Subject: high-voltage feedthrough for our detector chambers

We build ultra-high vacuum detector chambers and need about 400 feedthroughs a year. Each carries one coaxial line through the wall, with an MHV jack at both ends. The shield must float, because we earth it at the amplifier or bias it.

Electrically we need 4 kV DC from pin to shield, 2 kV DC from shield to flange, and 2 A. The chamber runs at 1e-9 mbar. We bake at 400 °C, plugs off, about ten times a year for ten years. Helium leak must stay below 1e-9 mbar·l/s. No plastics, grease, zinc, cadmium or lead may face the vacuum.

It bolts to a CF16 port: flange 33.8 by 7.5 mm, six 4.4 mm holes on 27 mm, gasket 21.25 by 16 by 2 mm. The port neck has a 16 mm bore and reaches 18 mm inward from the sealing face. The whole inner plug must sit beyond the neck, but your inner end may stand no more than 35 mm from the sealing face. Outside we have 85 mm from the same face. Our fitters put in M4 x 20 socket-head screws (head 7 mm across, 4 mm high) from the air side, with a straight 3 mm key held parallel to the axis.

The plugs need a 9.65 mm barrel with two 2 mm lugs, 11.05 mm over the tips and 4.3 mm from the mouth; a bore of 8.15 mm to a stop 8.4 mm deep; then 7.3 mm to 10.7 mm deep. The centre insulator may be 4.7 mm across at most. The plug's pin is 1.35 mm and meets its contact from 3.6 mm deep.

Plugs go on with up to 40 N. Somebody will also lean on the outer jack: allow 80 N sideways at its mouth.

We know you are a small-lot turning and vacuum-joining shop, with no budget for sheet-metal dies and no face-grooving tool on the lathe.

**Design reasoning**

**Three conductors and one wall**

Pin, shield and flange are three separate conductors, and the vacuum wall has to pass between them twice: once round the shield at 2 kV, once round the pin at 4 kV. I aim for 5 kV, 2.5 kV, 3 A and 450 °C, so the brief's limits leave some margin.

The shield is a 12.7 mm tube, which passes the port's 16 mm bore with 1.65 mm a side. My first thought is to insulate it right at the flange. That fails on the screws. Their heads reach inward to 27/2 − 3.5 = 10.0 mm radius, and a ceramic joint round this shield needs about that radius itself. The live end would all but touch the screw heads, and the screws could not be put in.

So I put the ceramic in line with the outer wall, out on an extension tube. The tube is 19.05 mm across and clears the screw heads by 0.47 mm. From the back of the flange to the start of the bell there is over 31 mm, and an M4 x 20 screw needs 24 mm with its head. The widest point beyond is a rim of 21.5 mm. A 3 mm key passes it with 1.0 mm to spare.

The shield core then hangs from the far end of this wall and runs back through it into the chamber. Its plug barrel starts 20.6 mm beyond the sealing face, clear of the 18 mm neck, and its mouth stands at 31.8 mm.

**Where to seal the pin**

The pin can be sealed at the vacuum end or at the air end. Sealed at the vacuum end, the shield tube would be full of air. With a 2.4 mm rod in a 7.9 mm bore, the field at the rod is 4 / (1.2 × ln(7.9/2.4)) = 2.8 kV/mm, in room air where damp or a burr could start a discharge. Sealed at the air end, the tube is evacuated, and the same field is no trouble. I seal the air end only and drill a 3.2 mm vent in the shield tube.

The seal is an alumina insulator with a long nose in the jack. Unplugged, the surface path from socket to shell is about 0.5 + 0.9 + 7.6 + 1.2 = 10 mm. Air still reaches in round the rod, so the insulator's bore is metallised along the stem and joined to the pin; that air then bears no voltage. At the vacuum end a second insulator only supports the socket. Its collar is caught between shell and shield tube with 0.05 mm of play, and the socket slides in it as the rod warms.

**Living through the bake**

Polymers are out, so the insulators are alumina. Stainless steel brazed straight to it would outgrow it by 10.5e-6 × 380 × 18.9 = 0.075 mm on the break's diameter at 400 °C. Kovar differs by only about 0.01 mm. Everything brazed to ceramic is therefore Kovar: bell sleeve, cup, transition ring and pin cap.

The mismatch has then moved to the joints between Kovar and stainless steel, where it is 12e-6 × 380 = 0.46%. I make these welds on thin lips away from the ceramic. The sleeve's neck has a 0.5 mm wall and is 6 mm long. Bending in such a wall fades over about √(7.7 × 0.5) = 2 mm, so little reaches the braze. The weld roots do yield a little in each bake.

Flange, tubes, jack body, shells and rod are 304. A copper rod would lose less, but the steel one has only 0.72e-3 × 75 / 4.5 = 12 milliohms, and it grows at the same rate as the shield round it.

The sockets must keep their spring at 400 °C, which a copper alloy would not. They are cold-drawn alloy 625, nickel plated, with four fingers 8 mm long. The pin spreads the 1.15 mm throat by 0.1 mm a side, which gives 3 × 207,000 × 0.1 × 0.27 / 7² = 340 MPa at the finger's root and about 1 N a finger.

**Making 400 a year**

Drawing the sleeve, cup, ring and cap would need dies, so they are turned and bored from bar. Their walls at the ceramic are 0.4 to 0.55 mm. They are nickel plated before brazing, because silver-copper filler can crack bare Kovar; the last millimetre at each weld stays bare.

The ceramics are pressed and fired. Firing strays by about 1%, or 0.19 mm on the break, while its seat allows 0.12 mm including the coats. The lands are therefore ground, and those to be brazed are then metallised and plated.

The flange is turned and its holes drilled in a jig. With no face-grooving tool, the 20° flank of the knife edge is ground last, as the flange turns. The edge sits 0.65 mm below the face, so the loose flange can be laid on a bench without harm.

Extension and shield tubes are stock tube, the first bored along most of its length, the second at both ends. The jack shells are turned with a collar, which a mill cuts away round the lugs. The conductor is straightened wire with a spigot turned on each end. I buy tube, bar, wire, alumina powder and filler; screws, gasket and plugs are the customer's.

**Order of assembly**

All pieces are cleaned first, since no liquid may enter later. Two stacks go through the vacuum furnace: seal insulator with ring and cap, and break with cup and sleeve. Nothing springy goes in with them.

The air shell is welded to the body, then the seal goes in from the vacuum side and its ring is welded to the body's lip. The conductor, with its air socket on, passes through the seal and is welded to the cap. Vacuum socket, shield tube, support insulator and vacuum shell follow.

Separately, extension tube and flange are welded together, then the brazed break to the tube. The core slides in from the air side, is centred by a removable bush, and its disc is welded into the cup. The disc is only 0.7 mm thick at its rim, so the laser goes right through and leaves no crevice.

**Check against the brief**

- *4 kV pin to shield:* to be tested. The smallest open gap is 2.0 mm, from cap to shield tube. The shortest surface path in vacuum is 2.7 mm, on the back of the support insulator, and I watch that one most.
- *2 kV shield to flange:* to be tested, with the cover on too. There is 1.07 mm of vacuum in the neck, or 1.9 kV/mm, and 4.6 mm of bare ceramic in air.
- *2 A:* met in the rod and sockets, where the rod's spigots are the smallest section, with 2 / 1.54 = 1.3 A/mm². Together they have about 0.03 ohm and make 2² × 0.03 = 0.12 W. If all of that had to leave along the rod, it would warm it by 0.12 × 75 / (0.015 × 4.5) = 130 K, far less than a bake does. The sockets' weld stitches and contacts are to be tested.
- *1e-9 mbar and the leak rate:* to be tested, the leak rate with helium and the pressure in a pumped chamber after a bake. The blind seats are vented by notches, slits and stitched welds.
- *Banned materials:* met. Only stainless steel, Kovar, alloy 625, nickel, silver-copper and alumina with its molybdenum-manganese coat face the vacuum.
- *A hundred bakes at 400 °C:* to be tested. I estimate some thousand cycles for the weld roots, if heating stays under 25 K a minute.
- *CF16 port and MHV plugs:* met by the sizes. The nose is drawn 4.65 mm across, but firing can bring it to 4.65 × 1.01 = 4.70 mm, right at the limit, so each one must be gauged and ground if it is over.
- *Inner end:* met, with the barrel starting at 20.6 mm and the mouth at 31.8 mm.
- *Outer end:* the jack ends at 74.6 mm, inside the 85 mm, but the room for its plug and cover is still to be settled.
- *Screws and key:* met, with over 31 mm of room and 1.0 mm beside the key.
- *40 N plug push:* met. It puts under 2 MPa straight into the neck and bends the cup's thin collar with about 20 MPa, where annealed Kovar bears about 270.
- *80 N sideways:* met in the walls, to be tested at the shell's three weld stitches. The neck sees 80 × 42.6 / 90 = 38 MPa. At the disc the load is 80 × 17.6 / (π × 7.3²) = 8.4 N/mm. If its full 1 mm lever bent the cup's 0.5 mm collar, that would be 200 MPa, or about 230 with the plug's push and the air's on top, against about 270 for annealed Kovar.
- *400 a year:* not shown yet. It takes no sheet-metal dies, but 400 / 50 = 8 a week, each with ten welds, must still be set against our hours and furnace loads.

Some weak spots stay. The inner jack is a long cantilever: a side load at its mouth has an 89 mm lever to the disc, so fitters must support it while plugging. Only 20 N there would bend the cup's collar with 200 × (20 × 89) / (80 × 17.6) = 250 MPa, close to its yield. Hands alone won't do: I still have to design a clamp that holds the shield tube meanwhile, or stiffen the collar. Nothing keeps a BNC plug out, and with 4 kV on the pin its lead could give someone a shock. A biased shield is live outside. Before release the design still needs an earthed metal cover round the outer end and its plug, opened only with a tool, with the MHV lead held captive in it so that no BNC lead can take its place. It has to come off for each bake, and as only 85 − 74.6 = 10.4 mm is left beyond the jack, less than an MHV plug takes, the customer must first say whether plug and cover may pass the 85 mm. The model doesn't have the cover or its captive lead yet, and still ends at the uncovered jack. Dirt on the white ceramic invites flashover. Full voltage is only for below 1e-4 mbar. A leaking unit is replaced, since nothing comes apart.

design.py (build123d, millimetres) builds the pieces and their assembly, and ends with product, the parts list, where each made piece names the folder of its shop programs. Its other words: joins: how the copies of a body hold; order: each copy with the way it comes from, and how far; stands: false if it is held, hung or bolted down; mounted: what a wall, door or bench holds; part_of: the larger machine; yearly: how many are made in a year; spec: the ratings, loads, sizes and flows of such a product.

FILE: design.py
"""Double-ended MHV coaxial feedthrough with a floating shield, on a CF16 flange."""
from math import radians, tan

from build123d import *


PLAY = 0.05  # on diameter, in turned seats
LAND_PLAY = 0.12  # at the ceramics' lands, where metallising and nickel take 0.06
EDGE, FINE_EDGE = 0.2, 0.15  # broken edges

# Flange: CF16 (ISO 3669)
FLANGE_AT, FLANGE_D, FLANGE_T, FLANGE_CHAMFER = 31.8, 33.8, 7.5, 0.8
BOLTS, BOLT_HOLE, BOLT_CIRCLE = 6, 4.4, 27
RECESS_D, RECESS_DEPTH = 21.4, 1.2  # takes the CF16 copper gasket
KNIFE_D, KNIFE_DEPTH, KNIFE_SLOPE, KNIFE_BACK = 18.3, 0.65, 20, 70
RECESS_R = 0.1  # where the knife's flank meets the wall
KNIFE_ROOT = KNIFE_DEPTH + (RECESS_D - KNIFE_D) / 2 * tan(radians(KNIFE_SLOPE))
KNIFE_FOOT_D = KNIFE_D - 2 * (RECESS_DEPTH - KNIFE_DEPTH) / tan(radians(KNIFE_BACK))
PORT_BORE, TUBE_SEAT_D, TUBE_SEAT = 16, 19.2, 4.5  # the seat takes stock tube 0.1 oversize

# Extension tube; it ends in a weld lip with the section of the sleeve's neck
TUBE_D, TUBE_L, NECK_D, TUBE_LIP = 19.05, 29, 15.85, 1.2
NECK_BORE, TUBE_LEDGE = 14.85, 2

# Ceramic break, with the bell sleeve and the cup that are brazed over its ends
BREAK_SEAT_D = 19
BREAK_D = BREAK_SEAT_D - LAND_PLAY
BREAK_BORE, BREAK_L, BREAK_LAP = 15, 11.5, 2.5
NOTCH_W, NOTCH_DEPTH = 1.5, 0.4
NECK_L, CONE_L, BELL_D, BELL_R, SLEEVE_L = 6, 1.7, 20.1, 0.8, 12.4
RIM_D, RIM_Z, RIM_W, RIM_FLARE, RIM_R = 21.5, 11.1, 0.5, 0.8, 0.3
HOLLOW_D, RIM_MOUTH = 20.5, 19.3  # the rim stands clear of the ceramic and holds the filler wire
HOLLOW_Z = RIM_Z + RIM_W / 2
SLEEVE_LEDGE, LEDGE_CHAMFER = 8, 0.6
CUP_D, CUP_L, CUP_R, STEP_D, STEP_L, COLLAR_D, COLLAR_L = 19.8, 4, 0.9, 17.8, 1.7, 15.7, 1.1
CUP_LEDGE_D, COLLAR_BORE, CUP_CONE_END = 17.8, 14.7, 5.5  # the collar is the weld lip
STEP_END = CUP_L + STEP_L
CUP_END = STEP_END + COLLAR_L

# Jack shell: MHV jack (MIL-STD-348); depths count from its mouth
JACK_L, SHELL_SEAT_D, MOUTH_R = 11.2, 9.7, 0.3
JACK_D = SHELL_SEAT_D - PLAY
LUG_D, LUG_SPAN, LUG_Z, LUG_FLAT_D, LUG_FLAT_SPAN = 2, 11.05, 4.3, 5.2, 9.45
MOUTH_D, JACK_BORE, JACK_DEPTH = 8.8, 8.15, 8.4  # takes the plug's outer contact
POCKET_D, POCKET_DEPTH = 7.3, 10.7  # takes the plug's insulation
NOSE_D, NOSE_DEPTH, SOCKET_DEPTH = 4.65, 3.1, 3.6  # the nose is 4.7 at most as fired
SHELL_SEAT = 2  # alike in body and shield tube
SHELL_L = JACK_L + SHELL_SEAT

# Jack body and shield tube
SHIELD_D, SHIELD_R, VENT_D, VENT_AT = 12.7, 0.6, 3.2, 20.2
BARREL_L, BARREL_R, DISC_R = 6.4, 1, 0.3
DISC_RIM, DISC_ROOT = 0.7, 2  # the disc that closes the cup is thin enough at its rim to weld right through
BODY_L, BODY_BORE, BODY_SPIGOT, LIP_END, LIP_EDGE = 9, 8.5, 0.4, 12, 0.05
SHIELD_BORE, SEAL_ROOM_D, SEAL_ROOM_L = 7.9, 10.8, 12

# Insulators; STEM_END counts from the jack's mouth
HEAD_D, INSULATOR_BORE = 7, 2.8  # as fired, the bore clears the spread fingers and the socket's weld
SUPPORT_SEAT_D, SUPPORT_SEAT, GUIDE_BORE = 9, 2, 2.45
SUPPORT_D, SUPPORT_END = SUPPORT_SEAT_D - PLAY, SHELL_L + SUPPORT_SEAT - PLAY
STEM_SEAT_D, STEM_END = 6, 28
STEM_D = STEM_SEAT_D - LAND_PLAY

# Transition ring, pin cap and the body's lip: thin walls that give between alumina and stainless steel
SEAL_WALL = 0.4
RING_LAP, RING_CONE = 2.5, 1.2
RING_D, LIP_D = BODY_BORE - PLAY, BODY_BORE + 2 * SEAL_WALL
RING_BORE, RING_L = RING_D - 2 * SEAL_WALL, LIP_END - SHELL_SEAT + SEAL_WALL
CAP_LAP, CAP_BORE, CAP_L = 1.5, 2.45, 4.7
SKIRT_D, CAP_HUB_D = STEM_SEAT_D + 2 * SEAL_WALL, CAP_BORE + 2 * SEAL_WALL

# Conductor and sockets; the MHV plug's 1.35 pin spreads the throat, and each finger presses with 1 N
ROD_D, ROD_SPIGOT = 2.4, 2
SOCKET_D, SOCKET_L, SOCKET_BORE = 2.3, 12, 1.45
THROAT_D, THROAT_L, LEAD_IN_D, LEAD_IN_ANGLE = 1.15, 1, 1.65, 60
LEAD_IN_APEX = LEAD_IN_D / 2 / tan(radians(LEAD_IN_ANGLE / 2))
SLIT_W, SLIT_L = 0.4, 8

# Places along the axis, from the vacuum mouth
TUBE_AT = FLANGE_AT + FLANGE_T - TUBE_SEAT
SLEEVE_AT = TUBE_AT + TUBE_L + TUBE_LIP
BREAK_AT = SLEEVE_AT + SLEEVE_LEDGE
CUP_AT = BREAK_AT + BREAK_L - BREAK_LAP
LENGTH = CUP_AT + CUP_END + BARREL_L + JACK_L
ROD_AT = SOCKET_DEPTH + SOCKET_L - ROD_SPIGOT
ROD_L = LENGTH - 2 * ROD_AT
SHIELD_L = LENGTH - 2 * JACK_L - BODY_L


def boss(d, start, end, mode=Mode.ADD):
    with Locations((0, 0, (start + end) / 2)):
        Cylinder(d / 2, end - start, mode=mode)


def bore(d, start, end):
    boss(d, start, end, Mode.SUBTRACT)


def rims(piece, *places):
    """The round edges at the given (diameter, z)."""
    return [edge for edge in piece.edges().filter_by(GeomType.CIRCLE) for d, z in places
            if abs(2 * edge.radius - d) + abs(edge.arc_center.Z - z) < 0.001]


def half_section(*corners):
    """A polygon from (diameter, z), to revolve."""
    Polygon(*[(d / 2, z) for d, z in corners], align=None)


def insulator_head():
    """The floor of the jack's pocket, and the nose, in which the socket's fingers have room to spread."""
    boss(NOSE_D, NOSE_DEPTH, POCKET_DEPTH)
    boss(HEAD_D, POCKET_DEPTH, SHELL_L)
    bore(INSULATOR_BORE, NOSE_DEPTH, SOCKET_DEPTH + SLIT_L)


def make_flange():
    with BuildPart() as flange:
        boss(FLANGE_D, 0, FLANGE_T)
        chamfer(rims(flange, (FLANGE_D, 0), (FLANGE_D, FLANGE_T)), FLANGE_CHAMFER)
        with BuildSketch(Plane.XZ):
            half_section((0, 0), (RECESS_D, 0), (RECESS_D, KNIFE_ROOT), (KNIFE_D, KNIFE_DEPTH),
                         (KNIFE_FOOT_D, RECESS_DEPTH), (0, RECESS_DEPTH))
        revolve(axis=Axis.Z, mode=Mode.SUBTRACT)
        fillet(rims(flange, (RECESS_D, KNIFE_ROOT)), RECESS_R)
        bore(PORT_BORE, 0, FLANGE_T)
        bore(TUBE_SEAT_D, FLANGE_T - TUBE_SEAT, FLANGE_T)
        with PolarLocations(BOLT_CIRCLE / 2, BOLTS):
            Hole(BOLT_HOLE / 2)
        chamfer(rims(flange, (BOLT_HOLE, 0)), EDGE)
    return flange.part


def make_extension_tube():
    with BuildPart() as tube:
        boss(TUBE_D, 0, TUBE_L)
        chamfer(rims(tube, (TUBE_D, 0), (TUBE_D, TUBE_L)), EDGE)
        boss(NECK_D, TUBE_L, TUBE_L + TUBE_LIP)
        bore(NECK_BORE, 0, TUBE_L + TUBE_LIP)
        bore(PORT_BORE, 0, TUBE_L - TUBE_LEDGE)
    return tube.part


def make_bell_sleeve():
    with BuildPart() as sleeve:
        with BuildSketch(Plane.XZ):
            half_section((NECK_BORE, 0), (NECK_D, 0), (NECK_D, NECK_L), (BELL_D, NECK_L + CONE_L),
                         (BELL_D, RIM_Z - RIM_FLARE), (RIM_D, RIM_Z), (RIM_D, RIM_Z + RIM_W), (CUP_D, SLEEVE_L),
                         (NECK_BORE, SLEEVE_L))
        revolve(axis=Axis.Z)
        fillet(rims(sleeve, (NECK_D, NECK_L), (BELL_D, NECK_L + CONE_L), (BELL_D, RIM_Z - RIM_FLARE)), BELL_R)
        fillet(rims(sleeve, (RIM_D, RIM_Z), (RIM_D, RIM_Z + RIM_W)), RIM_R)
        with BuildSketch(Plane.XZ):
            half_section((0, SLEEVE_LEDGE), (BREAK_SEAT_D, SLEEVE_LEDGE), (BREAK_SEAT_D, SLEEVE_LEDGE + BREAK_LAP),
                         (HOLLOW_D, HOLLOW_Z), (RIM_MOUTH, SLEEVE_L), (0, SLEEVE_L))
        revolve(axis=Axis.Z, mode=Mode.SUBTRACT)
        fillet(rims(sleeve, (HOLLOW_D, HOLLOW_Z)), RIM_R)
        chamfer(rims(sleeve, (NECK_BORE, SLEEVE_LEDGE)), LEDGE_CHAMFER)
    return sleeve.part


def make_ceramic_break():
    with BuildPart() as ceramic:
        boss(BREAK_D, 0, BREAK_L)
        bore(BREAK_BORE, 0, BREAK_L)
        chamfer(ceramic.edges().filter_by(GeomType.CIRCLE), EDGE)
        with Locations((0, 0, 0), (0, 0, BREAK_L)):
            Box(BREAK_SEAT_D, NOTCH_W, 2 * NOTCH_DEPTH, mode=Mode.SUBTRACT)  # vent the corners of the seats
    return ceramic.part


def make_cup():
    with BuildPart() as cup:
        boss(CUP_D, 0, CUP_L)
        boss(STEP_D, CUP_L, STEP_END)
        boss(COLLAR_D, STEP_END, CUP_END)
        fillet(rims(cup, (CUP_D, CUP_L), (STEP_D, STEP_END)), CUP_R)
        with BuildSketch(Plane.XZ):
            half_section((0, 0), (BREAK_SEAT_D, 0), (BREAK_SEAT_D, BREAK_LAP), (CUP_LEDGE_D, BREAK_LAP),
                         (COLLAR_BORE, CUP_CONE_END), (COLLAR_BORE, CUP_END), (0, CUP_END))
        revolve(axis=Axis.Z, mode=Mode.SUBTRACT)
    return cup.part


def make_jack_body():
    with BuildPart() as body:
        boss(SHIELD_D, 0, BODY_L)
        fillet(rims(body, (SHIELD_D, 0)), BARREL_R)
        with BuildSketch(Plane.XZ):
            half_section((0, BARREL_L), (COLLAR_BORE - PLAY, BARREL_L), (COLLAR_BORE - PLAY, BARREL_L + DISC_RIM),
                         (SHIELD_D, BARREL_L + DISC_ROOT), (0, BARREL_L + DISC_ROOT))
        revolve(axis=Axis.Z)
        fillet(rims(body, (SHIELD_D, BARREL_L)), DISC_R)
        boss(SEAL_ROOM_D - PLAY, BODY_L, BODY_L + BODY_SPIGOT)
        boss(LIP_D, BODY_L, LIP_END)
        bore(BODY_BORE, 0, LIP_END)
        bore(SHELL_SEAT_D, 0, SHELL_SEAT)
        chamfer(rims(body, (BODY_BORE, LIP_END)), LIP_EDGE)
    return body.part


def make_shield_tube():
    with BuildPart() as shield:
        boss(SHIELD_D, 0, SHIELD_L)
        fillet(rims(shield, (SHIELD_D, 0)), SHIELD_R)
        bore(SHIELD_BORE, 0, SHIELD_L)
        bore(SHELL_SEAT_D, 0, SHELL_SEAT)
        bore(SUPPORT_SEAT_D, 0, SHELL_SEAT + SUPPORT_SEAT)
        bore(SEAL_ROOM_D, SHIELD_L - SEAL_ROOM_L, SHIELD_L)
        chamfer(rims(shield, (SEAL_ROOM_D, SHIELD_L)), FINE_EDGE)
        with BuildSketch(Plane.YZ):
            with Locations((0, VENT_AT - JACK_L)):
                Circle(VENT_D / 2)
        extrude(amount=-SHIELD_D, mode=Mode.SUBTRACT)
    return shield.part


def make_jack_shell():
    with BuildPart() as shell:
        boss(JACK_D, 0, SHELL_L)
        fillet(rims(shell, (JACK_D, 0)), MOUTH_R)
        chamfer(rims(shell, (JACK_D, SHELL_L)), FINE_EDGE)
        for side in (1, -1):
            flat = Plane((side * LUG_FLAT_SPAN / 2, 0, LUG_Z), z_dir=(side, 0, 0))
            with BuildSketch(flat):
                Circle(LUG_FLAT_D / 2)
            extrude(amount=LUG_D, mode=Mode.SUBTRACT)
            with BuildSketch(flat):
                Circle(LUG_D / 2)
            extrude(amount=LUG_D)
        boss(LUG_SPAN, 0, SHELL_L, Mode.INTERSECT)  # the lugs' tips are turned
        bore(POCKET_D, 0, SHELL_L)
        bore(JACK_BORE, 0, JACK_DEPTH)
        chamfer(rims(shell, (JACK_BORE, 0)), (MOUTH_D - JACK_BORE) / 2)
    return shell.part


def make_transition_ring():
    with BuildPart() as ring:
        inside = [(STEM_SEAT_D, 0), (STEM_SEAT_D, RING_LAP), (RING_BORE, RING_LAP + RING_CONE), (RING_BORE, RING_L)]
        with BuildSketch(Plane.XZ):
            half_section(*[(d + 2 * SEAL_WALL, z) for d, z in inside], *reversed(inside))
        revolve(axis=Axis.Z)
        boss(LIP_D, RING_L - SEAL_WALL, RING_L)  # lies on the end of the body's lip
        bore(RING_BORE, RING_L - SEAL_WALL, RING_L)
        chamfer(rims(ring, (STEM_SEAT_D, 0)), FINE_EDGE)
    return ring.part


def make_seal_insulator():
    with BuildPart() as insulator:
        insulator_head()
        boss(STEM_D, SHELL_L, STEM_END)
        bore(INSULATOR_BORE, NOSE_DEPTH, STEM_END)  # metallised along the stem, so the air round the rod bears no voltage
        chamfer(rims(insulator, (NOSE_D, NOSE_DEPTH), (STEM_D, STEM_END)), EDGE)
    return insulator.part


def make_support_insulator():
    with BuildPart() as insulator:
        insulator_head()
        boss(SUPPORT_D, SHELL_L, SUPPORT_END)
        bore(GUIDE_BORE, NOSE_DEPTH, SUPPORT_END)
        chamfer(rims(insulator, (NOSE_D, NOSE_DEPTH), (SUPPORT_D, SUPPORT_END), (GUIDE_BORE, SUPPORT_END)), EDGE)
    return insulator.part


def make_pin_cap():
    with BuildPart() as cap:
        boss(SKIRT_D, 0, CAP_LAP + SEAL_WALL)
        boss(CAP_HUB_D, 0, CAP_L)
        chamfer(rims(cap, (SKIRT_D, CAP_LAP + SEAL_WALL)), EDGE)
        bore(STEM_SEAT_D, 0, CAP_LAP)
        bore(CAP_BORE, 0, CAP_L)
        chamfer(rims(cap, (CAP_BORE, CAP_LAP)), EDGE)  # leads the conductor in
    return cap.part


def make_conductor():
    with BuildPart() as rod:
        boss(SOCKET_BORE - PLAY, 0, ROD_L)
        chamfer(rod.edges().filter_by(GeomType.CIRCLE), EDGE)
        boss(ROD_D, ROD_SPIGOT, ROD_L - ROD_SPIGOT)
    return rod.part


def make_socket():
    with BuildPart() as socket:
        boss(SOCKET_D, 0, SOCKET_L)
        bore(THROAT_D, 0, SOCKET_L)
        bore(SOCKET_BORE, THROAT_L, SOCKET_L)
        with BuildSketch(Plane.XZ):
            half_section((0, 0), (LEAD_IN_D, 0), (0, LEAD_IN_APEX))
        revolve(axis=Axis.Z, mode=Mode.SUBTRACT)
        with BuildSketch():
            Rectangle(2 * SOCKET_D, SLIT_W)
            Rectangle(SLIT_W, 2 * SOCKET_D)
        extrude(amount=SLIT_L, mode=Mode.SUBTRACT)
    return socket.part


AXIS_Z = FLANGE_D / 2
AIR, VACUUM = [1, 0, 0], [-1, 0, 0]


def from_vacuum(depth):
    return Location((depth, 0, AXIS_Z), (0, 90, 0))


def from_air(depth):
    return Location((LENGTH - depth, 0, AXIS_Z), (0, -90, 0))


def put(copy, side, travel):
    return {"put": [copy], "from": side, "travel": travel}


if __name__ == "__main__":
    shell, socket = make_jack_shell(), make_socket()
    assembly = Compound(children=[
        from_vacuum(FLANGE_AT) * make_flange(),  # Flange-1
        from_vacuum(TUBE_AT) * make_extension_tube(),  # Extension tube-1
        from_vacuum(SLEEVE_AT) * make_bell_sleeve(),  # Bell sleeve-1
        from_vacuum(BREAK_AT) * make_ceramic_break(),  # Ceramic break-1
        from_vacuum(CUP_AT) * make_cup(),  # Cup-1
        from_air(JACK_L) * make_jack_body(),  # Jack body-1
        from_vacuum(JACK_L) * make_shield_tube(),  # Shield tube-1
        from_vacuum(0) * shell,  # Jack shell-1
        from_air(0) * shell,  # Jack shell-2
        from_air(SHELL_L) * make_transition_ring(),  # Transition ring-1
        from_air(0) * make_seal_insulator(),  # Seal insulator-1
        from_vacuum(0) * make_support_insulator(),  # Support insulator-1
        from_air(STEM_END - CAP_LAP) * make_pin_cap(),  # Pin cap-1
        from_vacuum(ROD_AT) * make_conductor(),  # Conductor-1
        from_vacuum(SOCKET_DEPTH) * socket,  # Socket-1
        from_air(SOCKET_DEPTH) * socket,  # Socket-2
    ])

STAINLESS = {"material": "stainless steel 304", "finish": "stainless steel"}
KOVAR = {"material": "nickel alloy Kovar", "finish": "nickel"}
ALUMINA = {"material": "ceramic Al2O3", "finish": "white ceramic"}

product = {
    "name": "MHV coaxial feedthrough on a CF16 flange",
    "yearly": 400,
    "pieces": {
        "Flange": {"folder": "flange", **STAINLESS},
        "Extension tube": {"folder": "extension_tube", **STAINLESS},
        "Bell sleeve": {"folder": "bell_sleeve", **KOVAR},
        "Ceramic break": {"folder": "ceramic_break", **ALUMINA},
        "Cup": {"folder": "cup", **KOVAR},
        "Jack body": {"folder": "jack_body", **STAINLESS},
        "Shield tube": {"folder": "shield_tube", **STAINLESS},
        "Jack shell": {"folder": "jack_shell", **STAINLESS},
        "Transition ring": {"folder": "transition_ring", **KOVAR},
        "Seal insulator": {"folder": "seal_insulator", **ALUMINA},
        "Support insulator": {"folder": "support_insulator", **ALUMINA},
        "Pin cap": {"folder": "pin_cap", **KOVAR},
        "Conductor": {"folder": "conductor", **STAINLESS},
        # cold-drawn alloy 625 keeps its spring through a bake
        "Socket": {"folder": "socket", "material": "nickel alloy 625", "finish": "nickel"},
    },
    "joins": [
        # Only Kovar and alumina go through the vacuum furnace. The silver-copper filler lies in the ring's cone,
        # under the cap's floor, in the sleeve's rim and on the cup's mouth; it is not drawn
        ["Seal insulator-1", "Transition ring-1", "braze"],
        ["Pin cap-1", "Seal insulator-1", "braze"],
        ["Ceramic break-1", "Bell sleeve-1", "braze"],
        ["Cup-1", "Ceramic break-1", "braze"],
        # laser welds without filler, made from the vacuum side
        ["Transition ring-1", "Jack body-1", "weld"],
        ["Conductor-1", "Pin cap-1", "weld"],
        ["Extension tube-1", "Flange-1", "weld"],
        # laser welds right through the wall, which leave no crevice
        ["Shield tube-1", "Jack body-1", "weld"],
        ["Bell sleeve-1", "Extension tube-1", "weld"],
        ["Jack body-1", "Cup-1", "weld"],
        # three laser stitches each, which leave the seats vented
        ["Socket-1", "Conductor-1", "weld"],
        ["Socket-2", "Conductor-1", "weld"],
        ["Jack shell-1", "Shield tube-1", "weld"],
        ["Jack shell-2", "Jack body-1", "weld"],
    ],
    # Seal and break stack by their own weight, air end down. For welding, a gauge plug in the jack places the pin,
    # a mandrel lines the neck up with the tube, and a bush centres the core, its disc flush with the cup
    "order": [
        {"group": "seal", "steps": [
            {"put": ["Seal insulator-1"]}, put("Transition ring-1", VACUUM, 20), put("Pin cap-1", VACUUM, 10)]},
        {"group": "break", "steps": [
            {"put": ["Cup-1"]}, put("Ceramic break-1", VACUUM, 10), put("Bell sleeve-1", VACUUM, 10)]},
        {"group": "pin", "steps": [{"put": ["Conductor-1"]}, put("Socket-2", AIR, 10)]},
        {"group": "core", "steps": [
            {"put": ["Jack body-1"]}, put("Jack shell-2", AIR, 15), put("@seal", VACUUM, 25), put("@pin", AIR, 95),
            put("Socket-1", VACUUM, 10), put("Shield tube-1", VACUUM, 85), put("Support insulator-1", VACUUM, 20),
            put("Jack shell-1", VACUUM, 15)]},
        {"put": ["Flange-1"]},
        put("Extension tube-1", AIR, 10),
        put("@break", AIR, 10),
        put("@core", AIR, 95),
    ],
    "stands": False,
    "mounted": ["Flange-1"],
    "part_of": "vacuum chamber",
    "spec": {
        "size": [LENGTH, FLANGE_D, FLANGE_D], "grams": 120,
        "mates": [["Flange-1", "CF16 flange", [FLANGE_AT, 0, AXIS_Z], VACUUM],
                  ["Jack shell-1", "MHV jack", [0, 0, AXIS_Z], VACUUM],
                  ["Jack shell-2", "MHV jack", [LENGTH, 0, AXIS_Z], AIR]],
        "vacuum": ["Flange-1", "Extension tube-1", "Bell sleeve-1", "Ceramic break-1", "Cup-1",
                   "Jack body-1", "Shield tube-1", "Jack shell-1", "Transition ring-1", "Seal insulator-1",
                   "Support insulator-1", "Pin cap-1", "Conductor-1", "Socket-1"],
        "mbar": 1e-10, "bake_c": 450, "range_c": [-200, 450], "volts": 5000, "shield_volts": 2500, "amps": 3,
        "loads": [{"in": "Extension tube-1", "bar": 1},  # the air presses from outside
                  {"on": "Jack shell-2", "newtons": 50, "way": VACUUM},  # a plug is pushed home
                  {"on": "Jack shell-2", "newtons": 100},  # a hand leans on either jack
                  {"on": "Jack shell-1", "newtons": 100}],
    },
}
